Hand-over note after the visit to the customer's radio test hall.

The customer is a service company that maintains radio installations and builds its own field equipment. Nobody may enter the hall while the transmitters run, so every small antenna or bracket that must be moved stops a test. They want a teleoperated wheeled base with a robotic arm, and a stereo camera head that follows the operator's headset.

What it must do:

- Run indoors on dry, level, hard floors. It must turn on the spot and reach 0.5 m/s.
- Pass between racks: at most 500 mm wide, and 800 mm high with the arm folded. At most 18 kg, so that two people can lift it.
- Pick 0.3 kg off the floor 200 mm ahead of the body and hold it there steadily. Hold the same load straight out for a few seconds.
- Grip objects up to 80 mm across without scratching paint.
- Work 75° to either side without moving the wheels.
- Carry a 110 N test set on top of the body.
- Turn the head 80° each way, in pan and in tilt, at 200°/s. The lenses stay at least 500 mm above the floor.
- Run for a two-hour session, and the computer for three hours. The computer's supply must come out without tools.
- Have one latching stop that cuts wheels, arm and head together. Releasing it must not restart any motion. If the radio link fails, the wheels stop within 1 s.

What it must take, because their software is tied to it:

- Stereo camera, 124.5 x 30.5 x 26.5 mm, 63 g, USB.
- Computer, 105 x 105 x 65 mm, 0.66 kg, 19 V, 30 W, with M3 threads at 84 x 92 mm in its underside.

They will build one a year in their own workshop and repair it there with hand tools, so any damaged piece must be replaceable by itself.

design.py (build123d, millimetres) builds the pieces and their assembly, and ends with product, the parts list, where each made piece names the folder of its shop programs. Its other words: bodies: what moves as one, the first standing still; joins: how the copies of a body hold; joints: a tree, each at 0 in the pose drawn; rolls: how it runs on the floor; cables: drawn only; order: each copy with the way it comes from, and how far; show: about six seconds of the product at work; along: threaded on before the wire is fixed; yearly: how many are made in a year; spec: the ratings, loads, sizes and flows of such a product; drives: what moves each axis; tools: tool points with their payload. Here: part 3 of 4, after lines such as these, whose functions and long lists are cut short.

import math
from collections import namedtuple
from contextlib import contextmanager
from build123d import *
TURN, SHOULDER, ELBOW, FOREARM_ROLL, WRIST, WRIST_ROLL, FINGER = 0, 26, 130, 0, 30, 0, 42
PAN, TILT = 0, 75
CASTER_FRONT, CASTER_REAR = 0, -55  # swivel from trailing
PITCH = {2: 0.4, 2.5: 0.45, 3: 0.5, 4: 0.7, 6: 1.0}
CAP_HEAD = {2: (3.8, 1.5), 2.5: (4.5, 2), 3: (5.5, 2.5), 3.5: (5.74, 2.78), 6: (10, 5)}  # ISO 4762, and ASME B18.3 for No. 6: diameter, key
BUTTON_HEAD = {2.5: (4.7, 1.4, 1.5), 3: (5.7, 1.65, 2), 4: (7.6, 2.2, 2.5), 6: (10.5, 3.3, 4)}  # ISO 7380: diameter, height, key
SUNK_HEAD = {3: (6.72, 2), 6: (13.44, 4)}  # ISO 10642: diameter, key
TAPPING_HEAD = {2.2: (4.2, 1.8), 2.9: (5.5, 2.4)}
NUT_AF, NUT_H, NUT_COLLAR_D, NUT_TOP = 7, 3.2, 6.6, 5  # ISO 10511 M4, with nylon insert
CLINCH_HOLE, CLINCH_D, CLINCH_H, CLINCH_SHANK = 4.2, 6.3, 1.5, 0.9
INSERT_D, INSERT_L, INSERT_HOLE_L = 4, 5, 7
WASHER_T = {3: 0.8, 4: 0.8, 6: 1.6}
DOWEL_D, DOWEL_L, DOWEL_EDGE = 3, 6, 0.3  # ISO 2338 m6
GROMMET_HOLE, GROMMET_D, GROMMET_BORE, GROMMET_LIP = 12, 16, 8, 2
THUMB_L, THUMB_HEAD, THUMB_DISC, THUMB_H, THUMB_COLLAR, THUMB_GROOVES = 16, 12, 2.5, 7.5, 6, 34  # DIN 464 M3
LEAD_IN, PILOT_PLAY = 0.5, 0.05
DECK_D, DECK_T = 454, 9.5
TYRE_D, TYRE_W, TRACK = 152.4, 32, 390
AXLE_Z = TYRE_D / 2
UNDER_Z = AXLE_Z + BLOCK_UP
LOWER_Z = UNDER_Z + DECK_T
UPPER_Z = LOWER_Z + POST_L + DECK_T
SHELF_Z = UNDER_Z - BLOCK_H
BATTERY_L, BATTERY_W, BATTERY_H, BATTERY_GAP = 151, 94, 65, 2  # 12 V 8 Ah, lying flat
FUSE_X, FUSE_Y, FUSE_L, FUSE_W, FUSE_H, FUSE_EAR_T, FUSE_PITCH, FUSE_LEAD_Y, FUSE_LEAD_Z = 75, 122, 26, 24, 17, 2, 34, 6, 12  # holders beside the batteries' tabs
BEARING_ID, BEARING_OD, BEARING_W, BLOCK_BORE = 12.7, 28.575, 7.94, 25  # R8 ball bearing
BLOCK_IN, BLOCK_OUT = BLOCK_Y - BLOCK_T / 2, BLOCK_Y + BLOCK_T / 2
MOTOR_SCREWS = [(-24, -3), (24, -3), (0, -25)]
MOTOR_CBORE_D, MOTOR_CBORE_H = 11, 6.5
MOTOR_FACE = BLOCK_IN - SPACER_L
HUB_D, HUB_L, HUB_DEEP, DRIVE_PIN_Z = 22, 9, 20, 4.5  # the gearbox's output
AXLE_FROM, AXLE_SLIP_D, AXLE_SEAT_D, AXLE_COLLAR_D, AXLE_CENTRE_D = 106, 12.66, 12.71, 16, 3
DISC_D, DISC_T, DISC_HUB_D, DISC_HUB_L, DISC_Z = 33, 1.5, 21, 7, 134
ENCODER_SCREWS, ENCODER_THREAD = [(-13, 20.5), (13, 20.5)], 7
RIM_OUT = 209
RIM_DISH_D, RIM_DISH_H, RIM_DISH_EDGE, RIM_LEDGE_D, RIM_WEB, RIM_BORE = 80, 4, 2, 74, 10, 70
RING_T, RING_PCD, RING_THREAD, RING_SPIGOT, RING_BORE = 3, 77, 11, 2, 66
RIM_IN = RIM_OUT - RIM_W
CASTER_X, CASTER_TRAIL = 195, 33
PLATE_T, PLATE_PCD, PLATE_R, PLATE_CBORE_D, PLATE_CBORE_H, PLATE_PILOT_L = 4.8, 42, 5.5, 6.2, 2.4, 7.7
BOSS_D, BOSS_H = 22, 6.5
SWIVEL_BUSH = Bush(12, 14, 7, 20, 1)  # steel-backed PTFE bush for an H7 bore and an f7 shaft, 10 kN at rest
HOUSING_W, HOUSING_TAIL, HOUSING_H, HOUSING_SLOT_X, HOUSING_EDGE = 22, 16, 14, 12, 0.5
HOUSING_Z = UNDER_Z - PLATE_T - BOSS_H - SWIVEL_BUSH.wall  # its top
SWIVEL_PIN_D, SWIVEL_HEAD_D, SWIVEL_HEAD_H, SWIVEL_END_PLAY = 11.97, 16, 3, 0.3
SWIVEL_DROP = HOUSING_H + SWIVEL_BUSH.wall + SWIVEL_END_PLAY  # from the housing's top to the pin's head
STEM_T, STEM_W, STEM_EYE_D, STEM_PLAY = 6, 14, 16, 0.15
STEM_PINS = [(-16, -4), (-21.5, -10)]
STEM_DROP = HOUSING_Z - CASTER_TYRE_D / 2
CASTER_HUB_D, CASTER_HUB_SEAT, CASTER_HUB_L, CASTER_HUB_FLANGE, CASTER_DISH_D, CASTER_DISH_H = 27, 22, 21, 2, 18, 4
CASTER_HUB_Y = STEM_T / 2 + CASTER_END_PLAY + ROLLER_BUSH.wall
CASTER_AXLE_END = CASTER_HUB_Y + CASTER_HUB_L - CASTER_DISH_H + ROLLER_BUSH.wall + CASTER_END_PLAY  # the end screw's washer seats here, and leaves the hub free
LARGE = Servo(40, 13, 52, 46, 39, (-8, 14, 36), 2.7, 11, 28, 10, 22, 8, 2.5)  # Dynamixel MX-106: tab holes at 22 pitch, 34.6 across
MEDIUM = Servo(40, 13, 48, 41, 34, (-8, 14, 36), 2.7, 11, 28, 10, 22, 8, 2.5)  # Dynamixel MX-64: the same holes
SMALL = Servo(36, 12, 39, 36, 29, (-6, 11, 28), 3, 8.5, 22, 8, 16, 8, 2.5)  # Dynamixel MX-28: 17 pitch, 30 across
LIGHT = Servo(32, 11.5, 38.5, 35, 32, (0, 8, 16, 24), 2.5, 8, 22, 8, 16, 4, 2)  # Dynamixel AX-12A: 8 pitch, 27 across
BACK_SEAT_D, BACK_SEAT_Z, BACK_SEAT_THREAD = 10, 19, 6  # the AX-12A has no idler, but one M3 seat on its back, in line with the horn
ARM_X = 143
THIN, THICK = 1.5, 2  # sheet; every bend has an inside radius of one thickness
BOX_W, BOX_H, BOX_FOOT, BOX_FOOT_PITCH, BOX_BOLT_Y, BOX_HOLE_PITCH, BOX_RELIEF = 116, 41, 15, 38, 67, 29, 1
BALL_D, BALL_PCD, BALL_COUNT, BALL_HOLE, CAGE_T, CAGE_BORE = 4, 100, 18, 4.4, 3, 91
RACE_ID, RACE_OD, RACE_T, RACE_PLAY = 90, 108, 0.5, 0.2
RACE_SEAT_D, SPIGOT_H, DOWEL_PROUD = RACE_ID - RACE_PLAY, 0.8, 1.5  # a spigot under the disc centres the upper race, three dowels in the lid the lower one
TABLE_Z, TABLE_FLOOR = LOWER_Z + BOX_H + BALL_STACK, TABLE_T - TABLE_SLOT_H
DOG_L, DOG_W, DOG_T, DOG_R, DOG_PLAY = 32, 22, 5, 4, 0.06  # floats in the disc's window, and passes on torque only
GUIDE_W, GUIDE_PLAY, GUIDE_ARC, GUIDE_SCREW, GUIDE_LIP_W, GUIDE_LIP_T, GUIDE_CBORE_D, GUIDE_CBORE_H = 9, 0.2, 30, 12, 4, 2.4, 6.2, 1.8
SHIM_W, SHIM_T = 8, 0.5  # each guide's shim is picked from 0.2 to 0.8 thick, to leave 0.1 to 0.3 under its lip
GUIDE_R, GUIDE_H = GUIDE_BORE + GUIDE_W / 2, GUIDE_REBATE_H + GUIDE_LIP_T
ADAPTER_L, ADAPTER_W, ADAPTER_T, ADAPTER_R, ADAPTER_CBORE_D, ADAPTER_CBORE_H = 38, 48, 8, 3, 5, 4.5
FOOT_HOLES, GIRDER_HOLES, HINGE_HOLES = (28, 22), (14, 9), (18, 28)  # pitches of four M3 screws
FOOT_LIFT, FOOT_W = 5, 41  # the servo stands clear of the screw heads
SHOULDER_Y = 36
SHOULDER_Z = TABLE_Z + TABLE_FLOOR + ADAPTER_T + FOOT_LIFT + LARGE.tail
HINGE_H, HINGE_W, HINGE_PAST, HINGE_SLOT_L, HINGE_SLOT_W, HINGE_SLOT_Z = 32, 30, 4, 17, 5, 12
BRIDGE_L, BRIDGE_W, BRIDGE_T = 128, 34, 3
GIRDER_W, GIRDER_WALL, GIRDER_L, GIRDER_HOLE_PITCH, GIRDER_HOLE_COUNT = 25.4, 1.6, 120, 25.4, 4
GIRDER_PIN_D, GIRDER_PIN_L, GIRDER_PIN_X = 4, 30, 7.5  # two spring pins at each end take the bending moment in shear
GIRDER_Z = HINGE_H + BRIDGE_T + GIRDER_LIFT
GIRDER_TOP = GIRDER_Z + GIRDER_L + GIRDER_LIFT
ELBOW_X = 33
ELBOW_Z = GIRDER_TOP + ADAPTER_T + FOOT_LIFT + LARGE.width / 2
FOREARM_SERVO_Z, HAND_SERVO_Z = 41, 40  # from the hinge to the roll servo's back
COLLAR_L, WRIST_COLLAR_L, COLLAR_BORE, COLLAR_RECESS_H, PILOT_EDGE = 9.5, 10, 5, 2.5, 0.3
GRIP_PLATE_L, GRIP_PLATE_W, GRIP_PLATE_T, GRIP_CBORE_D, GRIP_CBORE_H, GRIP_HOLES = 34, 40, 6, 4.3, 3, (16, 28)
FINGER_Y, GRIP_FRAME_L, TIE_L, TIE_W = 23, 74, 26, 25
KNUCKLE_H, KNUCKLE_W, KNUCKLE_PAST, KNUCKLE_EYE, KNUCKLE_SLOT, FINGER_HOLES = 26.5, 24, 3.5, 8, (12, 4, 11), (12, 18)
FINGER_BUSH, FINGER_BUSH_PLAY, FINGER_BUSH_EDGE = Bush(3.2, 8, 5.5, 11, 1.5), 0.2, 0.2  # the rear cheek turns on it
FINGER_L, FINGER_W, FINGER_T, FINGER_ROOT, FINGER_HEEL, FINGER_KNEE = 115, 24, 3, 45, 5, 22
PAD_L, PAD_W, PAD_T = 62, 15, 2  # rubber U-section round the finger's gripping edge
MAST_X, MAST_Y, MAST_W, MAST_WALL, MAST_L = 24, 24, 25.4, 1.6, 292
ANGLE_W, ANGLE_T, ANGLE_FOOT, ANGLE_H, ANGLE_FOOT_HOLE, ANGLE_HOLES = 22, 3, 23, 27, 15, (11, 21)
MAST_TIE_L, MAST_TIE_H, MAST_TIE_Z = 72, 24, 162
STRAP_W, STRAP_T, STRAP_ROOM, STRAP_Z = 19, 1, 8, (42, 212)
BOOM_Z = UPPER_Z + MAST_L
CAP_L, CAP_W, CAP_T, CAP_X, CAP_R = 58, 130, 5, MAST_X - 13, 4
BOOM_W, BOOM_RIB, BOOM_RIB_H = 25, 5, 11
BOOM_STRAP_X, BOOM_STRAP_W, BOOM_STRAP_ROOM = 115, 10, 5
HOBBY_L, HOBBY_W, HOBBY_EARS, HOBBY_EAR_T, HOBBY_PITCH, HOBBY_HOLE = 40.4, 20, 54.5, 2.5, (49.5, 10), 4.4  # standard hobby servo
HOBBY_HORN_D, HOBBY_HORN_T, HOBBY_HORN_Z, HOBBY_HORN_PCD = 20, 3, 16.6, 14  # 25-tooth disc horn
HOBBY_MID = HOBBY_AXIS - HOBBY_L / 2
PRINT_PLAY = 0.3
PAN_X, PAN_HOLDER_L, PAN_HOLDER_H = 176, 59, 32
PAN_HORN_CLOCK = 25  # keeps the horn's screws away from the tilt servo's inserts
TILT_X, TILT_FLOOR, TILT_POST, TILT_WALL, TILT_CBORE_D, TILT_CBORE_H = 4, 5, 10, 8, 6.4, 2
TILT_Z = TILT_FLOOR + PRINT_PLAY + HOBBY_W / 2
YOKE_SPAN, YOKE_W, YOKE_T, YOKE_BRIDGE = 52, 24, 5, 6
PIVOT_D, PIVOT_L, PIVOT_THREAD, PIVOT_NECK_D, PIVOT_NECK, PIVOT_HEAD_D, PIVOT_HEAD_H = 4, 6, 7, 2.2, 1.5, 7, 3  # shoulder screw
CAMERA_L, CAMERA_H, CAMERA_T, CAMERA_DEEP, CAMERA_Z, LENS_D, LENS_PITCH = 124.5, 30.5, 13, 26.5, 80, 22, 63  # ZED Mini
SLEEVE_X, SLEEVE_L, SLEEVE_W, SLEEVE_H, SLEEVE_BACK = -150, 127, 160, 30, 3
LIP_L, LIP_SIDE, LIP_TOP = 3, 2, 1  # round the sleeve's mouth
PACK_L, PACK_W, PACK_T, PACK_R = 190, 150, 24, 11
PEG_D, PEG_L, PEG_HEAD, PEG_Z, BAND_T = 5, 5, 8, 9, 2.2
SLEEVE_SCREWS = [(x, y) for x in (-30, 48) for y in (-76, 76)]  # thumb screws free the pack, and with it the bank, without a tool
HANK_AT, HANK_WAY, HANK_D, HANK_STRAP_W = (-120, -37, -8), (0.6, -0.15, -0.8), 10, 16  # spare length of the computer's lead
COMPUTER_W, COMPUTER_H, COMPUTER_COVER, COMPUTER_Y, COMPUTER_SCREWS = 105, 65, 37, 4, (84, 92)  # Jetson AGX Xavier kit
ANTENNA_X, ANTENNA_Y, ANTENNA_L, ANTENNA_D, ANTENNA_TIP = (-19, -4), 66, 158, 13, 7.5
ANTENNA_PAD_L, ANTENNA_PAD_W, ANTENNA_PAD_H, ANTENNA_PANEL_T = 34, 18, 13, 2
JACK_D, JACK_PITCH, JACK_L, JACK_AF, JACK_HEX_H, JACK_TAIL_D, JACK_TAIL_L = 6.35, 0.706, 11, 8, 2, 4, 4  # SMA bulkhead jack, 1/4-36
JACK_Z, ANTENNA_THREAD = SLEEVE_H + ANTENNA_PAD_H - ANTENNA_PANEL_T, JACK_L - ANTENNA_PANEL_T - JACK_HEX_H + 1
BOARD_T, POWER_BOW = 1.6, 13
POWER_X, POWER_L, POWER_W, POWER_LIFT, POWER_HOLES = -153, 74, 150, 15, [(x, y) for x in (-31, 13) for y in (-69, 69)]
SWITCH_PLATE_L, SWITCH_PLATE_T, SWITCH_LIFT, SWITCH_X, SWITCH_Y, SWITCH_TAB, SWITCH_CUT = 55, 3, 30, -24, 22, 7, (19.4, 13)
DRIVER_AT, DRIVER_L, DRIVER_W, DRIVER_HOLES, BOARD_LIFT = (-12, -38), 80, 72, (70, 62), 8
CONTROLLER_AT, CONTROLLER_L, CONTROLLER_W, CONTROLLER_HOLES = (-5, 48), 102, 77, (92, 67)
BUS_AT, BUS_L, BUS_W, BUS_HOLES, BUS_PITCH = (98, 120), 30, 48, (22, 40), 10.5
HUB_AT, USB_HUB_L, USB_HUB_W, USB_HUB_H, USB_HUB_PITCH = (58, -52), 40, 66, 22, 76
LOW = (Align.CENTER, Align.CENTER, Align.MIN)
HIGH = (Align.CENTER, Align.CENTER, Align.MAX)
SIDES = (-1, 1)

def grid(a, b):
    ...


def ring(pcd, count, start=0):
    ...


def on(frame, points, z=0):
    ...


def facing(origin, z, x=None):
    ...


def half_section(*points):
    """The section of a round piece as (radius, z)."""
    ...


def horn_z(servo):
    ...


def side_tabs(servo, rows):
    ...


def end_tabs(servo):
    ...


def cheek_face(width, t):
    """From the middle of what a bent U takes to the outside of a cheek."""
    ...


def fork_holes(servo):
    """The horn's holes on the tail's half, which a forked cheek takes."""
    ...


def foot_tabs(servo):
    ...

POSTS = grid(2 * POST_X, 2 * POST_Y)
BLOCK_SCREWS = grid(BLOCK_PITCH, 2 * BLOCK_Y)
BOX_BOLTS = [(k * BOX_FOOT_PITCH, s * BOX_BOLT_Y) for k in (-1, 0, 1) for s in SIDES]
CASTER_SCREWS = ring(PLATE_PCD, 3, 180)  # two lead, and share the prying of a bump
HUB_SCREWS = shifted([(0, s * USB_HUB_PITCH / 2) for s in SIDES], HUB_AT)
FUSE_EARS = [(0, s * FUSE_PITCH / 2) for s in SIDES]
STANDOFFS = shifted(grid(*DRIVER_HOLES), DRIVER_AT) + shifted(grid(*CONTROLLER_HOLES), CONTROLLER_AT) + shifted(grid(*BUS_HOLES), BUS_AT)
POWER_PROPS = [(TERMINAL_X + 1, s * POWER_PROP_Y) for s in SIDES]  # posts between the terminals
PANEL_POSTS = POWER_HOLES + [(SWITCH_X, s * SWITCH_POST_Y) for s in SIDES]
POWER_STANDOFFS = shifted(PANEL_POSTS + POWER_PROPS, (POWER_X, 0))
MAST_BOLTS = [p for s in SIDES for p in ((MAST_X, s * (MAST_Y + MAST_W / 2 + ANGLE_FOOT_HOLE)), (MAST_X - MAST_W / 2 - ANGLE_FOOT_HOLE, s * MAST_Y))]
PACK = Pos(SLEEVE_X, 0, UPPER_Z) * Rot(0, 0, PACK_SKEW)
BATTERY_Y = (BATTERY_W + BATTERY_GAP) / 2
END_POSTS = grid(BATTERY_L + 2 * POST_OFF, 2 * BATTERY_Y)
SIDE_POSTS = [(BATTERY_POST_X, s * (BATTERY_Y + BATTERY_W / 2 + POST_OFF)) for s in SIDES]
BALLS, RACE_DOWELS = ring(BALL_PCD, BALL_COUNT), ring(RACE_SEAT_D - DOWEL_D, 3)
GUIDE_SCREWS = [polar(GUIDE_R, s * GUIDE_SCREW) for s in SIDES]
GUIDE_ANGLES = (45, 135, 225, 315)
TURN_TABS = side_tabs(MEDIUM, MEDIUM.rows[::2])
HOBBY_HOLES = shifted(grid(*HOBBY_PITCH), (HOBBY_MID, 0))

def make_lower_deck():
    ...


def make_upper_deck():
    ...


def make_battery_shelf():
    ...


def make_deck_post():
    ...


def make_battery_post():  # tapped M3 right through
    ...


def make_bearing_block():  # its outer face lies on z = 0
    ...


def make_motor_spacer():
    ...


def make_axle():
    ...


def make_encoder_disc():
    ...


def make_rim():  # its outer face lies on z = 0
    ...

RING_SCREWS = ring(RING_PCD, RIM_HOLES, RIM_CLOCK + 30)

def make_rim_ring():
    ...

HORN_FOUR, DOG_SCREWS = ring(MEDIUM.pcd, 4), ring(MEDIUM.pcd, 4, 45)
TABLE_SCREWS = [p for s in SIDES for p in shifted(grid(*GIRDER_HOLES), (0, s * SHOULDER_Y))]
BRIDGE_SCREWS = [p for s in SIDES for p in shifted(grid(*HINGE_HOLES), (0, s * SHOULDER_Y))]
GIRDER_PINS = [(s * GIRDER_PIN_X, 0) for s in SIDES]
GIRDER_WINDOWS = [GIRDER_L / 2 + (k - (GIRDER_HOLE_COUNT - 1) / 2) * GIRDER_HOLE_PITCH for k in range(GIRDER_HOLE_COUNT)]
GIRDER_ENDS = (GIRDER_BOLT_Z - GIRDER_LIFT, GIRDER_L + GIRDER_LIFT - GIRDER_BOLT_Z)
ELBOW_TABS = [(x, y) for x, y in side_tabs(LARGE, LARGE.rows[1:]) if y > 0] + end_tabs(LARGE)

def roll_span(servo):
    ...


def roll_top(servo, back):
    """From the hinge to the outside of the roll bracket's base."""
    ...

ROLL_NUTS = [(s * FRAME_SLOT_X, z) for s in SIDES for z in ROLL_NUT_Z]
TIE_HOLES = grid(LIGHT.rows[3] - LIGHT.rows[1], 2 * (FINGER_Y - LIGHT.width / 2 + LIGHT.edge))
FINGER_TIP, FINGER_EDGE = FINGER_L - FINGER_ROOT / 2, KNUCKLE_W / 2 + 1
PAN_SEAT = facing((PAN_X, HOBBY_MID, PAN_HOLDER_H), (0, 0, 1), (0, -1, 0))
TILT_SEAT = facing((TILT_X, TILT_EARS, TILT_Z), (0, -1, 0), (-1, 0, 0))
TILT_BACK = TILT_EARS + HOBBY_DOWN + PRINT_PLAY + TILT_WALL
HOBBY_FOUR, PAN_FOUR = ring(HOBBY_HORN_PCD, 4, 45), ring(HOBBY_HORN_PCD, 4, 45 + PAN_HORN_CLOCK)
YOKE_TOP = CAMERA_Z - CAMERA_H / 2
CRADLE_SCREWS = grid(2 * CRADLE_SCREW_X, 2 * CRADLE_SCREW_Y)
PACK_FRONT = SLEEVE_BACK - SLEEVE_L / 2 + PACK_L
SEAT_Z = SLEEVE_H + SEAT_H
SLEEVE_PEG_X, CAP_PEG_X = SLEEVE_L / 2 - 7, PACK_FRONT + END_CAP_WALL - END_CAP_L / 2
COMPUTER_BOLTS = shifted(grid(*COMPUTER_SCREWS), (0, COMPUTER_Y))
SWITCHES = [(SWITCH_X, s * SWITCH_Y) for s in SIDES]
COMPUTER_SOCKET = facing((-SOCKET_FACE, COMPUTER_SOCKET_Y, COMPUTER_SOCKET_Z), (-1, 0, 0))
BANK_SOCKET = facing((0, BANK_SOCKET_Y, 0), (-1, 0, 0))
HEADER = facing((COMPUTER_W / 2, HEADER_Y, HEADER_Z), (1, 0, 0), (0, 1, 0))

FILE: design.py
def make_usb_hub():
    with BuildPart() as hub:
        Box(USB_HUB_L, USB_HUB_W, USB_HUB_H, align=LOW)
        fillet(hub.edges().filter_by(Axis.Z), 8)
        fillet(hub.edges().group_by(Axis.Z)[-1], 4)
        with BuildSketch():
            SlotCenterToCenter(USB_HUB_PITCH, 12, rotation=90)
        extrude(amount=2)
        with Locations(*[(0, s * USB_HUB_PITCH / 2) for s in SIDES]):
            Hole(3.2 / 2)
        with Locations(*[(x, USB_HUB_W / 2, 11) for x in (-8, 0, 8)]):
            Box(5.5, 12, 13, mode=Mode.SUBTRACT)
    return hub.part


def make_switch_housing():  # lit rocker switch 21 x 15
    with BuildPart() as housing:
        Box(21, 15, 2, align=LOW)
        fillet(housing.edges().filter_by(Axis.Z), 1)
        Box(18.9, 12.7, 12.5, align=HIGH)
        with BuildSketch(Plane.XZ):  # snap wedges
            Polygon((9.4, -SWITCH_PLATE_T), (9.4, -8), (10.2, -SWITCH_PLATE_T), align=None)
            mirror(about=Plane.YZ)
        extrude(amount=2.9, both=True)
        with Locations((0, 0, -4.6)):
            Box(16.9, 11.3, 21, align=LOW, mode=Mode.SUBTRACT)
        with Locations(facing((0, 0, 1), (0, 1, 0))):
            Cylinder(0.65, 12.2, mode=Mode.SUBTRACT)
        with Locations(*[(x, 0, -12.5) for x in (-SWITCH_TAB, 0, SWITCH_TAB)]):
            Box(0.8, 4.8, 7.5, align=HIGH)
    return housing.part


def make_switch_rocker():  # about its pivot
    with BuildPart() as rocker:
        with BuildSketch(Plane.XZ):
            Circle(8.3)
            Polygon((0, 2.3), (-8.3, 3.8), (-8.3, -2), (8.3, -2), (8.3, 3.8), align=None, mode=Mode.INTERSECT)
        extrude(amount=5.5, both=True)
        Cylinder(0.6, 12.1, rotation=(90, 0, 0))
    return rocker.part


# ================================================================ standard parts
def shank(d, length):
    tip = 0.12 * d
    return [(0, -length), (d / 2 - tip, -length), (d / 2, tip - length)]


def hex_socket(key, top, depth):
    with BuildSketch(Plane.XY.offset(top)) as socket:
        RegularPolygon(key / 2, 6, major_radius=False)
    return extrude(socket.sketch, amount=-depth, mode=Mode.SUBTRACT)


def cap_screw(d, length):
    head, key = CAP_HEAD[d]
    with BuildPart() as screw:
        revolve(half_section(*shank(d, length), (d / 2, 0), (head / 2, 0), (head / 2, 0.9 * d), (head / 2 - 0.1 * d, d), (0, d)), Axis.Z)
        hex_socket(key, d, 0.55 * d)
    return screw.part


def button_screw(d, length):
    head, height, key = BUTTON_HEAD[d]
    with BuildPart() as screw:
        with BuildSketch(Plane.XZ):
            with BuildLine():
                Polyline((0.2 * head, height), (0, height), *shank(d, length), (d / 2, 0), (head / 2, 0), (head / 2, 0.15 * height))
                RadiusArc((head / 2, 0.15 * height), (0.2 * head, height), -0.65 * head)
            make_face()
        revolve(axis=Axis.Z)
        hex_socket(key, height, 0.6 * height)
    return screw.part


def sunk_screw(d, length):
    head, key = SUNK_HEAD[d]
    with BuildPart() as screw:
        revolve(half_section(*shank(d, length), (d / 2, (d - head) / 2), (head / 2, 0), (0, 0)), Axis.Z)
        hex_socket(key, 0, 0.44 * d)
    return screw.part


def set_screw(d, length):
    with BuildPart() as screw:
        revolve(half_section(*shank(d, length), (d / 2, 0), (0, 0)), Axis.Z)
        hex_socket(d / 2, 0, 0.49 * d)
    return screw.part

def tapping_screw(d, length):
    head, height = TAPPING_HEAD[d]
    with BuildPart() as screw:
        revolve(half_section((0, -length), (0.1 * d, -length), (d / 2, 0.8 * d - length), (d / 2, 0), (head / 2, 0), (head / 2, 0.55 * height), (head / 3, height), (0, height)), Axis.Z)
        with Locations(Pos(0, 0, height), Pos(0, 0, height) * Rot(0, 0, 90)):
            Box(head / 2, head / 8, height / 2, align=HIGH, mode=Mode.SUBTRACT)
    return screw.part


def make_pivot_screw():  # the shoulder's end lies on z = 0
    with BuildPart() as screw:
        with Locations((0, 0, PIVOT_L)):
            Cylinder(PIVOT_HEAD_D / 2, PIVOT_HEAD_H, align=LOW)
            chamfer(screw.edges().group_by(Axis.Z)[-1], 0.04 * PIVOT_HEAD_D)
            Cylinder(0.47 * PIVOT_D, 1, align=HIGH)
        hex_socket(2, PIVOT_L + PIVOT_HEAD_H, 1.5)
        Cylinder(PIVOT_D / 2, PIVOT_L - 1, align=LOW)
        chamfer(screw.edges().group_by(Axis.Z)[0], 0.03 * PIVOT_D)
        Cylinder(PIVOT_NECK_D / 2, PIVOT_NECK, align=HIGH)
        with Locations((0, 0, -PIVOT_NECK)):
            Cylinder(3 / 2, PIVOT_THREAD - PIVOT_NECK, align=HIGH)
        chamfer(screw.edges().group_by(Axis.Z)[0], 0.6 * PITCH[3])
    return screw.part


def make_lock_nut():
    with BuildPart() as part:
        with BuildSketch():
            RegularPolygon(NUT_AF / 2, 6, major_radius=False)
        extrude(amount=NUT_H)
        Cylinder(NUT_COLLAR_D / 2, NUT_TOP, align=LOW)
        chamfer(part.edges().group_by(Axis.Z)[-1], LEAD_IN)
        Hole(4 / 2)
    return part.part


def make_clinch_nut():
    with BuildPart() as part:
        Cylinder(CLINCH_D / 2, CLINCH_H, align=LOW)
        Cylinder(CLINCH_HOLE / 2, CLINCH_SHANK, align=HIGH)
        Hole(3 / 2)
    return part.part


def make_insert():
    with BuildPart() as part:
        Cylinder(INSERT_D / 2, INSERT_L, align=HIGH)
        Hole(3 / 2)
    return part.part


def standoff(length):
    with BuildPart() as part:
        with BuildSketch():
            RegularPolygon(5.5 / 2, 6, major_radius=False, rotation=30)
        extrude(amount=length)
        Cylinder(3 / 2, 6, align=HIGH)
        with Locations((0, 0, length)):
            Hole(3 / 2, 6)
    return part.part


def spring_pin(d, length):
    with BuildPart() as pin:
        Cylinder(d / 2, length, align=HIGH)
        Hole(0.3 * d)
        with Locations((0, -d / 2, 0)):
            Box(0.12 * d, d, length, align=HIGH, mode=Mode.SUBTRACT)
    return pin.part


def make_dowel():
    with BuildPart() as dowel:
        Cylinder(DOWEL_D / 2, DOWEL_L, align=LOW)
        chamfer(dowel.edges().filter_by(GeomType.CIRCLE), DOWEL_EDGE)
    return dowel.part


def flanged_bush(size):  # the flange lies on z = 0
    with BuildPart() as bush:
        Cylinder(size.outside / 2, size.length - size.wall, align=HIGH)
        chamfer(bush.edges().group_by(Axis.Z)[0], PILOT_EDGE)
        Cylinder(size.flange / 2, size.wall, align=LOW)
        Hole(size.bore / 2)
    return bush.part


def make_swivel_bush():  # rolled from strip, so its flange has a bend
    with BuildPart() as bush:
        add(flanged_bush(SWIVEL_BUSH))
        fillet(bush.edges().filter_by(GeomType.CIRCLE).group_by(Axis.Z)[-1].sort_by(SortBy.RADIUS)[0], 0.9 * SWIVEL_BUSH.wall)
    return bush.part


def make_thumb_screw():
    with BuildPart() as screw:
        with Locations((0, 0, THUMB_H)):
            Cylinder(THUMB_HEAD / 2, THUMB_DISC, align=HIGH)
            with PolarLocations(THUMB_HEAD / 2, THUMB_GROOVES):  # knurl
                Box(0.6, 0.6, THUMB_DISC, rotation=(0, 0, 45), align=HIGH, mode=Mode.SUBTRACT)
        revolve(half_section(*shank(3, THUMB_L), (3 / 2, 0), (THUMB_COLLAR / 2, 0), (THUMB_COLLAR / 2, THUMB_H), (0, THUMB_H)), Axis.Z)
    return screw.part


def grommet(wall):  # slit, so that it goes round a lead whose plug has passed the bare hole
    with BuildPart() as part:
        with Locations((0, 0, 0), (0, 0, -wall - GROMMET_LIP)):
            Cylinder(GROMMET_D / 2, GROMMET_LIP, align=LOW)
        fillet(part.edges(), 0.4 * GROMMET_LIP)
        Cylinder(GROMMET_HOLE / 2, wall, align=HIGH)
        Hole(GROMMET_BORE / 2)
        fillet(part.edges().filter_by(GeomType.CIRCLE).filter_by(lambda e: e.radius < GROMMET_BORE / 2 + 0.01), 0.2 * GROMMET_LIP)
        Box(0.2, GROMMET_D, GROMMET_D, align=(Align.CENTER, Align.MIN, Align.CENTER), mode=Mode.SUBTRACT)
    return part.part


def make_ball():
    with BuildPart() as ball:
        Sphere(BALL_D / 2)
    return ball.part


# ================================================================ frames of the links; z runs along each link
FLIP = Rot(180, 0, 0)
TURNTABLE = Pos(ARM_X, 0, 0) * Rot(0, 0, TURN)
UPPER_ARM = TURNTABLE * Pos(0, 0, SHOULDER_Z) * Rot(0, SHOULDER, 0)
FOREARM = UPPER_ARM * Pos(ELBOW_X, 0, ELBOW_Z) * Rot(0, ELBOW, 0)
COLLAR = FOREARM * Pos(0, 0, FOREARM_SERVO_Z + MEDIUM.depth / 2 + horn_z(MEDIUM)) * Rot(0, 0, FOREARM_ROLL)
WRIST_Z = COLLAR_L + ADAPTER_T + FOOT_LIFT + MEDIUM.tail
HAND = COLLAR * Pos(0, 0, WRIST_Z) * Rot(0, WRIST, 0)
GRIPPER = HAND * Pos(0, 0, HAND_SERVO_Z + SMALL.depth / 2 + horn_z(SMALL)) * Rot(0, 0, WRIST_ROLL)
KNUCKLE_Z = WRIST_COLLAR_L + GRIP_PLATE_T + FOOT_LIFT + LIGHT.tail
BOOM = Pos(0, 0, BOOM_Z)
HEAD = BOOM * Pos(PAN_X, HOBBY_MID, PAN_HOLDER_H + HOBBY_HORN_Z) * Rot(0, 0, PAN)
YOKE = HEAD * Pos(TILT_X, 0, TILT_Z) * Rot(0, TILT, 0)
DRIVES = {"right": facing((0, 0, AXLE_Z), (0, -1, 0), (1, 0, 0)), "left": facing((0, 0, AXLE_Z), (0, 1, 0), (-1, 0, 0))}
CASTERS = {"front": Pos(CASTER_X, 0, HOUSING_Z) * Rot(0, 0, CASTER_FRONT), "rear": Pos(-CASTER_X, 0, HOUSING_Z) * Rot(0, 0, CASTER_REAR)}
BATTERIES = {s: facing((0, s * BATTERY_Y, SHELF_Z + BATTERY_H / 2), (0, 0, s), (1, 0, 0)) for s in SIDES}  # tabs outward and to the front, clear of the motors
LID = Pos(ARM_X, 0, LOWER_Z + BOX_H)
POWER = Pos(POWER_X, 0, LOWER_Z + POWER_LIFT)
COMPUTER = PACK * Pos(0, COMPUTER_Y, SEAT_Z)
PULSE = COMPUTER * Pos(HEADER.position)
HANK = PACK * facing(HANK_AT, HANK_WAY, (0.8, 0, 0.6))
BANK = PACK * Pos(PACK_FRONT - PACK_L, 0, SLEEVE_H / 2 - PRINT_PLAY)

# ================================================================ where each copy lies, in the order of assembly
PLACES, BODIES, JOINS, JOINTS, MOTORS, SERVO_AT = {}, {"chassis": []}, [], [], [], {}
ORDER = []
STEPS = [ORDER]


def point(frame, x=0, y=0, z=0):
    return [round(v, 3) for v in (frame * Pos(x, y, z)).position]


def direction(frame, x, y, z):
    return [round(v, 5) for v in ((frame * Pos(x, y, z)).position - frame.position).normalized()]


def copy_of(name, body, place):
    PLACES.setdefault(name, []).append(place)
    BODIES.setdefault(body, []).append(f"{name}-{len(PLACES[name])}")
    return BODIES[body][-1]


def step(copies, way, travel, **more):
    STEPS[-1].append({"put": copies, "from": way, "travel": travel, **more} if STEPS[-1] else {"put": copies})


def put(name, body, *places, way=(0, 0, 1), travel=40, join=None, **more):
    """Copies of a piece on a body. Each comes from way, in its own coordinates; join is (the other copy, how)."""
    copies, ways = [copy_of(name, body, p) for p in places], [direction(p, *way) for p in places]
    for same in [w for k, w in enumerate(ways) if w not in ways[:k]]:
        step([c for c, w in zip(copies, ways) if w == same], same, travel, **more)
    JOINS.extend([c, *join] for c in copies if join)
    return copies[0] if len(copies) == 1 else copies


def unit(*parts, way=(0, 0, 1), travel=60):
    """The parts of one bought unit, each as (name, body, place), in one step."""
    copies = [copy_of(*part) for part in parts]
    step(copies, direction(parts[0][2], *way), travel)
    return copies


@contextmanager
def aside(name, way, travel=80):
    """What is put within is built aside, and then goes in as one."""
    STEPS.append([])
    yield
    steps = STEPS.pop()
    STEPS[-1].append({"group": name, "steps": steps})
    STEPS[-1].append({"put": ["@" + name], "from": way, "travel": travel})


def hinge(name, parent, frame, axis, span=None, drawn=0, **more):
    """A joint that moves the body of its name; span is counted from the straight pose, and drawn is where it stands."""
    JOINTS.append({"name": name, "type": "hinge", "on": parent, "moves": name, "at": point(frame), "axis": direction(frame, *axis),
                   **({"range": [span[0] - drawn, span[1] - drawn]} if span else {}), **more})


def both_faces(frame, points, z):
    """Screws on the two faces of a servo, in the servo's coordinates."""
    return on(frame, points, z) + [p * FLIP for p in on(frame, points, -z)]


def clinch(body, sheet, places):
    put("Clinch nut", body, *places, travel=6, join=(sheet, "press"))


def through_the_end(name, body, seat):
    """A nut inside a tube: it comes in from the end that its x points to, and then goes to the wall."""
    copy = copy_of(name, body, seat)
    STEPS[-1].append({"put": [copy], "path": [[3 * v for v in direction(seat, 0, 0, 1)], [35 * v for v in direction(seat, 1, 0, 0)]]})
    return copy


def wheel_drive(side, frame):
    wheel = f"{side} wheel"
    with aside(f"{side} drive", [0, 0, -1]):
        block = put("Bearing block", "chassis", frame * Pos(0, 0, BLOCK_OUT))
        seat = frame * Pos(0, 0, BLOCK_OUT - BEARING_W)
        outer, inner = unit(("Axle bearing outer ring", "chassis", seat), ("Axle bearing inner ring", wheel, seat), travel=15)
        JOINS.append([outer, block, "press"])
        axle = put("Axle", wheel, frame * Pos(0, 0, AXLE_FROM), travel=75, join=(inner, "press"))
        put("Encoder disc", wheel, frame * Pos(0, 0, DISC_Z), way=(0, 0, -1), travel=45)
        put("Set screw M2x4", wheel, frame * facing((0, AXLE_SLIP_D / 2 + 4, DISC_Z + DISC_HUB_L / 2), (0, 1, 0)))
        face = frame * Pos(0, 0, BLOCK_IN) * Rot(0, 180, 0)
        put("Encoder", "chassis", face, way=(0, 1, 0), travel=20)
        put("Button screw M3x6", "chassis", *on(face, ENCODER_SCREWS, BOARD_T))
        put("Motor spacer", "chassis", *on(frame, MOTOR_SCREWS, MOTOR_FACE), way=(0, 0, -1))
        face = frame * Pos(0, 0, MOTOR_FACE)
        motor = unit((f"{side.title()} gearmotor", "chassis", face), (f"{side.title()} gearmotor hub", wheel, face), way=(0, 0, -1), travel=40)
        put("Cap screw M6x50", "chassis", *on(frame, MOTOR_SCREWS, BLOCK_OUT - MOTOR_CBORE_H), travel=60)
        pin = put("Spring pin 3x24", wheel, frame * facing((0, 12, MOTOR_FACE + DRIVE_PIN_Z), (0, 1, 0)), join=(axle, "press"))
        JOINS.append([pin, motor[1], "press"])
    hinge(wheel, "chassis", Pos(point(frame, z=TRACK / 2)), (0, 1, 0))
    MOTORS.append({"joint": wheel, "by": motor, "rated": 3.2, "peak": 9.6, "speed": 570, "brake": False})


def road_wheel(side, frame):
    wheel = f"{side} wheel"
    with aside(wheel, direction(frame, 0, 0, 1), 50):
        rim = put("Rim", wheel, frame * Pos(0, 0, RIM_OUT))
        tyre = put("Tyre", wheel, frame * Pos(0, 0, TRACK / 2), way=(0, 0, -1), join=(rim, "press"))  # stretched over the seat, and held against flange and ring by its air
        put("Rim ring", wheel, frame * Pos(0, 0, RIM_IN - RING_T), way=(0, 0, -1))
        put("Countersunk screw M3x12", wheel, *[p * FLIP for p in on(frame, RING_SCREWS, RIM_IN - RING_T)])
    put("Washer M6", wheel, frame * Pos(0, 0, RIM_OUT - RIM_DISH_H))
    put("Button screw M6x12", wheel, frame * Pos(0, 0, RIM_OUT - RIM_DISH_H + WASHER_T[6]))
    return [wheel, tyre]


def caster(end, frame):
    body, plate_at = f"{end} caster", Pos(frame.position.X, 0, UNDER_Z) * Rot(0, 0, 0 if end == "front" else 180) * FLIP
    put("Caster plate", "chassis", plate_at)
    put("Caster screw", "chassis", *on(plate_at, CASTER_SCREWS, PLATE_T - PLATE_CBORE_H))
    with aside(body, [0, 0, -1], 30):
        housing = put("Swivel housing", body, frame)
        put("Swivel bush", body, frame, frame * Pos(0, 0, -HOUSING_H) * FLIP, travel=15, join=(housing, "press"))
        stem = put("Caster stem", body, frame * facing((0, STEM_T / 2, 0), (0, -1, 0), (1, 0, 0)), way=(-1, 0, 0))
        pins = put("Spring pin 3x16", body, *[frame * facing((x, 8, z), (0, 1, 0)) for x, z in STEM_PINS], join=(housing, "press"))
        JOINS.extend([pin, stem, "press"] for pin in pins)
        put("Swivel pin", "chassis", frame * Pos(0, 0, -SWIVEL_DROP), way=(0, 0, -1), travel=35)
        middle = frame * Pos(-CASTER_TRAIL, 0, -STEM_DROP)
        put("Caster axle", body, middle * Rot(90, 0, 0), join=(stem, "press"))
        hinge(body, "chassis", frame, (0, 0, 1))
        for s, side in zip(SIDES, ("right", "left")):
            out, roller = middle * facing((0, 0, 0), (0, s, 0), (1, 0, 0)), f"{end} {side} roller"
            with aside(roller, direction(out, 0, 0, 1), 30):
                hub = put("Caster hub", roller, out * Pos(0, 0, CASTER_HUB_Y))
                put("Caster bush", roller, out * Pos(0, 0, CASTER_HUB_Y) * FLIP, out * Pos(0, 0, CASTER_HUB_Y + CASTER_HUB_L - CASTER_DISH_H), travel=12, join=(hub, "press"))
                put("Caster tyre", roller, out * Pos(0, 0, CASTER_HUB_Y), way=(0, 0, -1), join=(hub, "press"))
            put("Washer M3", body, out * Pos(0, 0, CASTER_AXLE_END), travel=15)
            put("Button screw M3x8", body, out * Pos(0, 0, CASTER_AXLE_END + WASHER_T[3]), travel=15)
            hinge(roller, body, middle * Pos(0, s * CASTER_HUB_L / 2, 0), (0, 1, 0))
    put("Set screw M4x5", "chassis", plate_at * facing((SWIVEL_PIN_D / 2 + 5, 0, PLATE_T + BOSS_H / 2), (1, 0, 0)))


RATED = 0.2  # Robotis allows a fifth of the stall torque for steady running; the head's servos are taken alike
SERVO_DRIVE = {"Large": (LARGE, 8.4, 270), "Medium": (MEDIUM, 6, 378), "Small": (SMALL, 2.5, 330), "Finger": (LIGHT, 1.5, 354)}  # stall torque, speed without load


def bus_servo(size, parent, joint, frame, link, forked=True, way=(-1, 0, 0)):
    """A servo on the parent that turns the link, by a fork or on its horn alone. Two on one joint make one drive, which is listed by the first"""
    horn = facing(frame.position, direction(frame, 0, 0, 1), direction(link, 0, 0, 1) if forked else direction(link, 1, 0, 0))
    _, stall, speed = SERVO_DRIVE[size]
    parts = unit((f"{size} servo case", parent, frame), (f"{size} servo {'output' if forked else 'horn'}", joint, horn), way=way)
    SERVO_AT.setdefault(joint, []).append(frame)
    if len(SERVO_AT[joint]) == 1:
        MOTORS.append({"joint": joint, "by": parts, "speed": speed, "brake": False})
    peak = stall * len(SERVO_AT[joint])
    MOTORS[-1].update(rated=round(RATED * peak, 2), peak=peak)


def servo_stand(size, foot, parent, plate, side):
    """A servo's foot on an adapter plate. Gives the servo's frame, with the horn toward side."""
    top = plate * Pos(0, 0, ADAPTER_T)
    put(foot, parent, top)
    put("Button screw M3x8", parent, *on(top, grid(*FOOT_HOLES), THIN))
    return top * facing((0, 0, FOOT_LIFT + SERVO_DRIVE[size][0].tail), (0, side, 0), (0, 0, -1))


def foot_screws(parent, servo, frame):
    put("Button screw M2.5x8", parent, *both_faces(frame, foot_tabs(servo), cheek_face(servo.tabs, THIN)), travel=10)


def horn_screws(body, servo, frame):
    """Screws through the cheeks of a hinge bracket; frame lies on the hinge, with z along the link."""
    put("Cap screw M2.5x5", body, *both_faces(frame * facing((0, 0, 0), (0, 1, 0), (0, 0, 1)), fork_holes(servo), cheek_face(2 * horn_z(servo), THICK)), travel=8)


def roll_link(body, joint, frame, link, pitch_servo, size, back, part):
    """A hinge bracket, and on it a frame that holds the roll servo."""
    servo = SERVO_DRIVE[size][0]
    base, top = frame * Pos(0, 0, HINGE_H), frame * Pos(0, 0, roll_top(servo, back)) * FLIP
    with aside(body, direction(frame, 0, 0, 1), 50):
        sheet = put(f"{part} frame", body, base)
        clinch(body, sheet, on(base, grid(*HINGE_HOLES), THIN))
        put(f"{part} hinge bracket", body, base * FLIP, way=(0, 0, 1))
        put("Button screw M3x6", body, *on(base * FLIP, grid(*HINGE_HOLES), THICK))
        with aside(f"{joint} servo", direction(frame, 0, 0, 1), 50):
            sheet = put(f"{part} roll bracket", body, top)
            clinch(body, sheet, [top * facing((x, s * roll_span(servo) / 2, z), (0, -s, 0)) for s in SIDES for x, z in ROLL_NUTS])
            at = frame * Pos(0, 0, back + servo.depth / 2)
            bus_servo(size, body, joint, at, link, forked=False, way=(0, 0, -1))
            put("Button screw M2.5x8", body, *on(at, side_tabs(servo, servo.rows[:2]), servo.tabs / 2 + THIN))
        put("Button screw M3x5", body, *[top * facing((x, s * cheek_face(roll_span(servo) + 2 * THIN, THIN), z), (0, s, 0)) for s in SIDES for x, z in ROLL_NUTS])
    horn_screws(body, pitch_servo, frame)


def girder_joint(seat, girder, foot):
    """Two spring pins and a bolt through a foot and the girder; seat lies in the girder's middle, with z along the bolt."""
    pins = put("Spring pin 4x30", "shoulder", *on(seat, GIRDER_PINS, GIRDER_PIN_L / 2), join=(girder, "press"))
    JOINS.extend([pin, foot, "press"] for pin in pins)
    put("Button screw M4x40", "shoulder", seat * Pos(0, 0, cheek_face(GIRDER_W, THICK)), travel=45)
    put("Lock nut M4", "shoulder", seat * FLIP * Pos(0, 0, cheek_face(GIRDER_W, THICK)), travel=15)


def through_bolts(name, faces, grip, soft_under_head):
    """M4 bolts with lock nuts, and a washer on the side of the plastic."""
    backs, t = [p * Pos(0, 0, -grip) * FLIP for p in faces], WASHER_T[4]
    put("Washer M4", "chassis", *(faces if soft_under_head else backs), travel=10)
    put(name, "chassis", *[p * Pos(0, 0, t * soft_under_head) for p in faces], travel=45)
    put("Lock nut M4", "chassis", *[p * Pos(0, 0, t * (not soft_under_head)) for p in backs], travel=10)


# chassis
put("Lower deck", "chassis", Pos(0, 0, LOWER_Z))
put("Deck post", "chassis", *on(Pos(), POSTS, LOWER_Z))
put("Washer M6", "chassis", *[p * FLIP for p in on(Pos(), POSTS, UNDER_Z)])
put("Button screw M6x20", "chassis", *[p * FLIP for p in on(Pos(), POSTS, UNDER_Z - WASHER_T[6])])
for side, frame in DRIVES.items():
    wheel_drive(side, frame)
put("Countersunk screw M6x20", "chassis", *on(Pos(), BLOCK_SCREWS, LOWER_Z))

# turntable
with aside("arm base", [0, 0, 1]):
    sheet = put("Base box", "chassis", LID)
    guides = [LID * Rot(0, 0, a) for a in GUIDE_ANGLES]
    clinch("chassis", sheet, [p * FLIP for g in guides for p in on(g, GUIDE_SCREWS, -THICK)])
    put("Dowel 3x6", "chassis", *on(LID, RACE_DOWELS, DOWEL_PROUD - DOWEL_L), travel=10, join=(sheet, "press"))
    put("Box grommet", "chassis", LID * facing((-BOX_HOLE_PITCH, BOX_W / 2, -BOX_H / 2), (0, 1, 0)), travel=8, join=(sheet, "snap"))
    frame = LID * Pos(0, 0, -THICK - MEDIUM.tabs / 2) * Rot(0, 0, 180)
    bus_servo("Medium", "chassis", "turntable", frame, TURNTABLE, forked=False, way=(0, 0, -1))
    put("Button screw M2.5x8", "chassis", *on(frame, TURN_TABS, MEDIUM.tabs / 2 + THICK))
    horn = TURNTABLE * Pos(0, 0, frame.position.Z + horn_z(MEDIUM))
    put("Drive dog", "turntable", horn)
    put("Cap screw M2.5x8", "turntable", *on(horn, DOG_SCREWS, DOG_T))
    race = put("Ball race", "chassis", LID)  # lies bare on the lid, round the dowels
    put("Ball cage", "chassis", LID * Pos(0, 0, RACE_T), join=(race, "rests"))
    put("Ball", "chassis", *on(LID, BALLS, RACE_T + BALL_D / 2))
through_bolts("Button screw M4x20", on(Pos(ARM_X, 0, 0), BOX_BOLTS, LOWER_Z + THICK), THICK + DECK_T, soft_under_head=False)

for frame in [Pos(FUSE_X, s * FUSE_Y, UNDER_Z) * Rot(0, 180, 0) for s in SIDES]:
    put("Battery fuse", "chassis", frame)
    put("Tapping screw 2.9x9.5", "chassis", *on(frame, FUSE_EARS, FUSE_EAR_T))
for end, frame in CASTERS.items():
    caster(end, frame)
with aside("battery tray", [0, 0, -1], 90):
    frame = Pos(0, 0, SHELF_Z - DECK_T) * FLIP
    shelf = put("Battery shelf", "chassis", frame)
    put("Battery post", "chassis", *on(Pos(), END_POSTS + SIDE_POSTS, SHELF_Z))
    put("Button screw M3x16", "chassis", *on(frame, END_POSTS + SIDE_POSTS))
    for s in SIDES:
        battery = put("Battery", "chassis", BATTERIES[s], way=(0, 0, s), join=(shelf, "rests"))
        put("Battery tape", "chassis", Pos(0, s * BATTERY_Y, SHELF_Z + BATTERY_H), join=(battery, "rests"))
put("Countersunk screw M6x20", "chassis", *on(frame, BLOCK_SCREWS))
WHEELS = [road_wheel(side, frame) for side, frame in DRIVES.items()]
WHEELS += [[f"front {side} roller", f"Caster tyre-{k}"] for k, side in enumerate(("right", "left"), 1)]

# boards
put("Standoff 8", "chassis", *on(Pos(), STANDOFFS, LOWER_Z))
for name, at in (("Motor board", DRIVER_AT), ("Controller board", CONTROLLER_AT), ("Bus adapter", BUS_AT)):
    put(name, "chassis", Pos(*at, LOWER_Z + BOARD_LIFT))
put("Button screw M3x6", "chassis", *on(Pos(), STANDOFFS, LOWER_Z + BOARD_LIFT + BOARD_T))
put("USB hub", "chassis", Pos(*HUB_AT, LOWER_Z))
put("Tapping screw 2.9x9.5", "chassis", *on(Pos(), HUB_SCREWS, LOWER_Z + 2))
put("Standoff 15", "chassis", *on(Pos(), POWER_STANDOFFS, LOWER_Z))
put("Power board", "chassis", POWER)
put("Button screw M3x6", "chassis", *on(POWER, POWER_PROPS, BOARD_T))
put("Standoff 30", "chassis", *on(POWER, PANEL_POSTS, BOARD_T))
PANEL = POWER * Pos(0, 0, BOARD_T + SWITCH_LIFT + SWITCH_PLATE_T)
with aside("switch panel", [0, 0, 1], 40):  # the switches get their plugged leads before the plate goes on
    sheet = put("Switch plate", "chassis", PANEL * Pos(0, 0, -SWITCH_PLATE_T))
    for name, frame in zip(("motor switch", "main switch"), on(PANEL, SWITCHES)):
        frame *= Rot(0, 0, 90)
        housing, rocker = unit(("Switch housing", "chassis", frame), ("Switch rocker", name, frame * Pos(0, 0, 1) * Rot(0, 10, 0)), travel=25)
        JOINS.append([housing, sheet, "snap"])
        hinge(name, "chassis", frame * Pos(0, 0, 1), (0, 1, 0), (-20, 0), holds_by=[housing, rocker])
put("Button screw M3x8", "chassis", *on(PANEL, PANEL_POSTS))

# shoulder
frame = TURNTABLE * Pos(0, 0, TABLE_Z)
with aside("table", [0, 0, 1], 40):
    disc = put("Turntable disc", "turntable", frame)
    put("Ball race", "turntable", frame * Pos(0, 0, -RACE_T), way=(0, 0, -1), join=(disc, "glue"))  # pressed flat on the bare face, and stuck round the spigot only, with silicone that peels off
    for s, side in zip(SIDES, ("right", "left")):
        plate, base = frame * Pos(0, s * SHOULDER_Y, TABLE_FLOOR), UPPER_ARM * Pos(0, s * SHOULDER_Y, HINGE_H) * FLIP
        with aside(f"{side} shoulder", [0, 0, 1], 30):  # no driver fits between the two, so each is built whole and screwed on from under the disc
            put("Adapter plate", "turntable", plate)
            at = servo_stand("Large", "Shoulder foot", "turntable", plate, s)
            bus_servo("Large", "turntable", "shoulder", at, UPPER_ARM)
            foot_screws("turntable", LARGE, at)
            with aside(f"{side} shoulder bracket", direction(UPPER_ARM, 0, 0, 1), 40):
                clinch("shoulder", put("Shoulder bracket", "shoulder", base), on(base, grid(*HINGE_HOLES), THICK))
            horn_screws("shoulder", LARGE, UPPER_ARM * Pos(0, s * SHOULDER_Y, 0))
    put("Button screw M3x12", "turntable", *on(frame * FLIP, TABLE_SCREWS, SPIGOT_H))
put("Guide shim", "chassis", *guides, way=(1, 0, 0), travel=15)
put("Cage guide", "chassis", *[g * Pos(0, 0, SHIM_T) for g in guides], way=(1, 0, 0), travel=15)
put("Button screw M3x12", "chassis", *[p for g in guides for p in on(g, GUIDE_SCREWS, SHIM_T + GUIDE_H - GUIDE_CBORE_H)], travel=15)
hinge("turntable", "chassis", frame, (0, 0, 1), (-90, 90), TURN)
hinge("shoulder", "turntable", UPPER_ARM, (0, 1, 0), (-30, 90), SHOULDER)

# upper arm
base, foot, top = (UPPER_ARM * Pos(0, 0, z) for z in (HINGE_H, HINGE_H + BRIDGE_T, GIRDER_TOP))
with aside("bridge", direction(UPPER_ARM, 0, 0, 1)):
    clinch("shoulder", put("Bridge plate", "shoulder", base), on(base * FLIP, grid(*GIRDER_HOLES)))
    lower_foot = put("Girder foot", "shoulder", foot)
    put("Button screw M3x8", "shoulder", *on(foot, grid(*GIRDER_HOLES), THICK))
put("Button screw M3x8", "shoulder", *on(foot, BRIDGE_SCREWS))
ends = [UPPER_ARM * facing((0, 0, GIRDER_Z + z), (0, -1, 0), (1, 0, 0)) for z in GIRDER_ENDS]

with aside("upper arm", direction(UPPER_ARM, 0, 0, 1)):
    put("Adapter plate", "shoulder", top)
    upper_foot = put("Girder foot", "shoulder", top * FLIP)
    put("Button screw M3x8", "shoulder", *on(top * FLIP, grid(*GIRDER_HOLES), THICK))
    put("Elbow bracket", "shoulder", top * Pos(0, 0, ADAPTER_T))
    put("Button screw M3x8", "shoulder", *on(top, grid(*FOOT_HOLES), ADAPTER_T + THIN))
    with aside("girder", direction(UPPER_ARM, 0, 0, -1), 30):
        girder = put("Girder", "shoulder", UPPER_ARM * Pos(0, 0, GIRDER_Z))
        put("Girder spacer", "shoulder", *[seat * Pos(0, 0, -GIRDER_W / 2) for seat in ends], travel=30, join=(girder, "press"))
        put("Girder grommet", "shoulder", *[UPPER_ARM * facing((0, GIRDER_W / 2, GIRDER_Z + z), (0, 1, 0)) for z in GIRDER_WINDOWS[::GIRDER_HOLE_COUNT - 1]], travel=8, join=(girder, "snap"))
    girder_joint(ends[1], girder, upper_foot)
    frame = UPPER_ARM * facing((ELBOW_X, 0, ELBOW_Z), (0, -1, 0), (-1, 0, 0))
    bus_servo("Large", "shoulder", "elbow", frame, FOREARM)
    put("Button screw M2.5x8", "shoulder", *both_faces(frame, ELBOW_TABS, cheek_face(LARGE.tabs, THIN)))
girder_joint(ends[0], girder, lower_foot)
hinge("elbow", "shoulder", FOREARM, (0, 1, 0), (-25, 150), ELBOW)  # the servo lies on its side: from bracket on servo to forearm on girder

# forearm and wrist
roll_link("elbow", "forearm roll", FOREARM, COLLAR, LARGE, "Medium", FOREARM_SERVO_Z, "Forearm")
hinge("forearm roll", "elbow", COLLAR, (0, 0, 1), (-150, 150), FOREARM_ROLL)
plate = COLLAR * Pos(0, 0, COLLAR_L)
put("Forearm collar", "forearm roll", COLLAR)
put("Adapter plate", "forearm roll", plate)
put("Cap screw M2.5x16", "forearm roll", *on(plate, HORN_FOUR, ADAPTER_T - ADAPTER_CBORE_H))
frame = servo_stand("Medium", "Wrist foot", "forearm roll", plate, -1)
bus_servo("Medium", "forearm roll", "wrist", frame, HAND)
foot_screws("forearm roll", MEDIUM, frame)
hinge("wrist", "forearm roll", HAND, (0, 1, 0), (-100, 100), WRIST)
roll_link("wrist", "wrist roll", HAND, GRIPPER, MEDIUM, "Small", HAND_SERVO_Z, "Wrist")
hinge("wrist roll", "wrist", GRIPPER, (0, 0, 1), (-150, 150), WRIST_ROLL)

# gripper
plate = GRIPPER * Pos(0, 0, WRIST_COLLAR_L)
put("Wrist collar", "wrist roll", GRIPPER)
put("Gripper plate", "wrist roll", plate)
put("Cap screw M2x16", "wrist roll", *on(plate, ring(SMALL.pcd, 4), GRIP_PLATE_T - GRIP_CBORE_H))
put("Gripper frame", "wrist roll", plate * Pos(0, 0, GRIP_PLATE_T) * Rot(0, 0, 90))
put("Button screw M3x6", "wrist roll", *on(plate, grid(*GRIP_HOLES), GRIP_PLATE_T + THIN))
FINGERS = {"right finger": -1, "left finger": 1}
KNUCKLES = {s: GRIPPER * Pos(0, s * FINGER_Y, KNUCKLE_Z) * Rot(-s * FINGER, 0, 0) for s in SIDES}
for name, s in FINGERS.items():
    frame = GRIPPER * facing((0, s * FINGER_Y, KNUCKLE_Z), (-1, 0, 0), (0, 0, -1))
    bus_servo("Finger", "wrist roll", name, frame, KNUCKLES[s])
    put("Cap screw M2x6", "wrist roll", *both_faces(frame, end_tabs(LIGHT), cheek_face(LIGHT.tabs, THIN)), travel=8)
frame = GRIPPER * facing((LIGHT.tabs / 2, 0, KNUCKLE_Z - LIGHT.rows[2]), (1, 0, 0), (0, 0, 1))
put("Gripper tie", "wrist roll", frame)
put("Cap screw M2x6", "wrist roll", *on(frame, TIE_HOLES, THIN))
for name, s in FINGERS.items():
    knuckle = KNUCKLES[s]
    base = knuckle * facing((0, 0, KNUCKLE_H), (0, 0, -1), (0, 1, 0))
    with aside(name, direction(knuckle, 0, 0, 1), 40):
        clinch(name, put("Finger bracket", name, base), on(base, grid(*FINGER_HOLES), THIN))
        frame = knuckle * facing((0, 0, KNUCKLE_H + FINGER_T * (s > 0)), (0, 0, -s), (0, -s, 0))
        finger = put("Finger", name, frame, way=(0, 0, -s))
        put("Button screw M3x6", name, *on(base * FLIP, grid(*FINGER_HOLES), FINGER_T))
        edge = knuckle * facing((PAD_L / 2 + 1 - FINGER_TIP, -s * (FINGER_EDGE + FINGER_W), KNUCKLE_H + FINGER_T / 2), (1, 0, 0), (0, -s, 0))
        put("Finger pad", name, edge, way=(1, 0, 0), travel=20, join=(finger, "glue"))  # contact adhesive, which peels off
    horn = knuckle * facing((0, 0, 0), (-1, 0, 0), (0, 0, 1))
    put("Cap screw M2x4", name, *on(horn, fork_holes(LIGHT), cheek_face(2 * horn_z(LIGHT), THIN)), travel=8)
    seat = horn * FLIP * Pos(0, 0, BACK_SEAT_Z)
    put("Finger bush", "wrist roll", seat, travel=10)
    put("Button screw M3x10", "wrist roll", seat * Pos(0, 0, FINGER_BUSH.length), travel=15)
    hinge(name, "wrist roll", knuckle, (-s, 0, 0), (27, 117), FINGER)  # shut, the pads press on each other

# upper deck, mast and head
with aside("upper deck", [0, 0, 1], 320):
    put("Upper deck", "chassis", Pos(0, 0, UPPER_Z))
    with aside("mast", [0, 0, 1]):
        tubes = [Pos(MAST_X, s * MAST_Y, UPPER_Z) for s in SIDES]
        ties = [facing((MAST_X + s * MAST_W / 2, 0, UPPER_Z + MAST_TIE_Z), (s, 0, 0), (0, 1, 0)) for s in SIDES]
        put("Mast tube", "chassis", tubes[0])
        put("Mast tie", "chassis", *ties)
        left = put("Mast tube", "chassis", tubes[1], way=(0, 1, 0))
        seats = [tube * facing((0, 0, MAST_TIE_Z), (1, 0, 0)) for tube in tubes]
        put("Button screw M4x40", "chassis", *[p * Pos(0, 0, MAST_W / 2 + THICK) for p in seats], travel=45)  # flat heads toward the arm
        put("Lock nut M4", "chassis", *[p * FLIP * Pos(0, 0, MAST_W / 2 + THICK) for p in seats], travel=15)  # an eighth of a turn past contact spares the tubes
        for s, tube in zip(SIDES, tubes):
            for z, up, out, bolts in ((0, 1, (-1, 0, 0), ANGLE_HOLES), (0, 1, (0, s, 0), ANGLE_HOLES), (MAST_L, -1, (-1, 0, 0), ANGLE_HOLES[1:]), (MAST_L, -1, (0, s, 0), ANGLE_HOLES[:1])):
                frame = tube * facing(Vector(out) * MAST_W / 2 + Vector(0, 0, z), (0, 0, up), Vector(out).cross(Vector(0, 0, up)))
                put("Corner bracket", "chassis", frame, way=(0, 1, 0))
                for h in reversed(bolts):
                    head = frame * facing((0, ANGLE_T, h), (0, 1, 0), (0, 0, -1))
                    through_the_end("Lock nut M4", "chassis", head * Pos(0, 0, -ANGLE_T - MAST_WALL) * FLIP)
                    put("Button screw M4x12", "chassis", head)
        put("Cable strap", "chassis", *[tubes[1] * Pos(0, 0, z) for z in STRAP_Z], join=(left, "tie"), in_place="wound")
    through_bolts("Button screw M4x20", [p * FLIP for p in on(Pos(), MAST_BOLTS, UPPER_Z - DECK_T)], DECK_T + ANGLE_T, soft_under_head=True)
    with aside("computer pack", [0, 0, 1]):
        holder = put("Pack sleeve", "chassis", PACK)
        put("Insert", "chassis", *[p * FLIP for p in on(PACK, SLEEVE_SCREWS)], travel=8, join=(holder, "press"))
        for s, x in zip(SIDES, ANTENNA_X):
            jack = PACK * Pos(x, ANTENNA_Y, JACK_Z)
            put("Antenna jack", "chassis", jack, way=(s, 0, 0), travel=16)
            put("Antenna nut", "chassis", jack * Pos(0, 0, ANTENNA_PANEL_T), travel=15)
        computer = put("Computer", "chassis", COMPUTER)
        put("Countersunk screw M3x12", "chassis", *[p * FLIP for p in on(PACK, COMPUTER_BOLTS, (SLEEVE_H + PACK_T) / 2 + PRINT_PLAY)])
        put("Pulse driver", "chassis", PULSE, way=(1, 0, 0), join=(computer, "press"))  # plugged: sprung contacts hold it
        put("Antenna", "chassis", *[PACK * Pos(x, ANTENNA_Y, JACK_Z + ANTENNA_PANEL_T + JACK_HEX_H) for x in ANTENNA_X])
        bank = put("Power bank", "chassis", BANK, way=(1, 0, 0), travel=135, join=(holder, "rests"))
        put("Barrel plug", "chassis", BANK * BANK_SOCKET, join=(bank, "press"))  # both are plugged: sprung contacts hold them
        put("Barrel plug", "chassis", COMPUTER * COMPUTER_SOCKET, join=(computer, "press"))
        cap = put("Pack cap", "chassis", PACK * Pos(CAP_PEG_X, 0, 0), way=(1, 0, 0))
        for s in SIDES:
            band = put("Rubber band", "chassis", PACK * facing(((CAP_PEG_X + SLEEVE_PEG_X) / 2, s * (SLEEVE_W / 2 + LIP_SIDE + 0.4), PEG_Z), (0, s, 0), (1, 0, 0)), join=(holder, "tie"), in_place="wound")
            JOINS.append([band, cap, "tie"])
    put("Thumb screw M3x16", "chassis", *[p * FLIP for p in on(PACK, SLEEVE_SCREWS, -DECK_T)])
put("Countersunk screw M6x20", "chassis", *on(Pos(), POSTS, UPPER_Z))
put("Lead strap", "chassis", HANK * Pos(0, 0, -HANK_STRAP_W / 2), in_place="wound")
with aside("head", [0, 0, 1]):
    PAN_SERVO, TILT_SERVO = BOOM * PAN_SEAT, HEAD * TILT_SEAT
    boom = put("Boom", "chassis", BOOM)
    put("Insert", "chassis", *on(PAN_SERVO, HOBBY_HOLES), join=(boom, "press"))  # all inserts are knurled and melted in
    pan = unit(("Head servo case", "chassis", PAN_SERVO), ("Head servo horn", "pan", PAN_SERVO * Rot(0, 0, PAN + PAN_HORN_CLOCK)))
    put("Button screw M3x8", "chassis", *on(PAN_SERVO, HOBBY_HOLES, HOBBY_EAR_T))
    pivot = HEAD * facing((TILT_X, TILT_BACK, TILT_Z), (0, 1, 0))
    put("Insert", "pan", *on(TILT_SERVO, HOBBY_HOLES), pivot, travel=8, join=(put("Tilt holder", "pan", HEAD), "press"))
    put("Button screw M3x6", "pan", *on(HEAD, PAN_FOUR, TILT_FLOOR - TILT_CBORE_H))
    tilt = unit(("Head servo case", "pan", TILT_SERVO), ("Head servo horn", "tilt", TILT_SERVO * Rot(0, 0, -TILT)), way=(0, 0, 1))
    put("Button screw M3x8", "pan", *on(TILT_SERVO, HOBBY_HOLES, HOBBY_EAR_T))
    with aside("camera", direction(YOKE, 0, 0, 1)):
        put("Tilt yoke", "tilt", YOKE)
        put("Camera", "tilt", YOKE * Pos(0, 0, CAMERA_Z))
        put("Camera cradle", "tilt", YOKE * Pos(0, 0, YOKE_TOP))
        put("Tapping screw 2.2x13", "tilt", *[p * FLIP for p in on(YOKE, CRADLE_SCREWS, YOKE_TOP - YOKE_BRIDGE)])
    put("Button screw M3x8", "tilt", *on(YOKE * facing((0, -YOKE_SPAN / 2 - YOKE_T, 0), (0, -1, 0), (1, 0, 0)), HOBBY_FOUR))
    put("Pivot screw", "pan", pivot)
through_bolts("Button screw M4x16", on(BOOM, MAST_BOLTS, CAP_T), CAP_T + ANGLE_T, soft_under_head=True)
put("Boom strap", "chassis", BOOM * facing((BOOM_STRAP_X, 0, BOOM_RIB_H / 2), (1, 0, 0), (0, 0, 1)), join=(boom, "tie"), in_place="wound")
hinge("pan", "chassis", HEAD, (0, 0, 1), (-90, 90), PAN)
hinge("tilt", "pan", YOKE, (0, 1, 0), (-90, 90), TILT)
MOTORS += [{"joint": joint, "by": parts, "rated": RATED, "peak": 1, "speed": 300, "brake": False} for joint, parts in (("pan", pan), ("tilt", tilt))]


def placed(name, piece):
    return [place * piece for place in PLACES[name]]


if __name__ == "__main__":
    assembly = Compound(children=[
        *placed("Lower deck", make_lower_deck()),  # Lower deck
        *placed("Upper deck", make_upper_deck()),  # Upper deck
        *placed("Battery shelf", make_battery_shelf()),  # Battery shelf
        *placed("Deck post", make_deck_post()),  # Deck post
        *placed("Battery post", make_battery_post()),  # Battery post
        *placed("Bearing block", make_bearing_block()),  # Bearing block
        *placed("Motor spacer", make_motor_spacer()),  # Motor spacer
        *placed("Axle", make_axle()),  # Axle
        *placed("Encoder disc", make_encoder_disc()),  # Encoder disc
        *placed("Rim", make_rim()),  # Rim
        *placed("Rim ring", make_rim_ring()),  # Rim ring
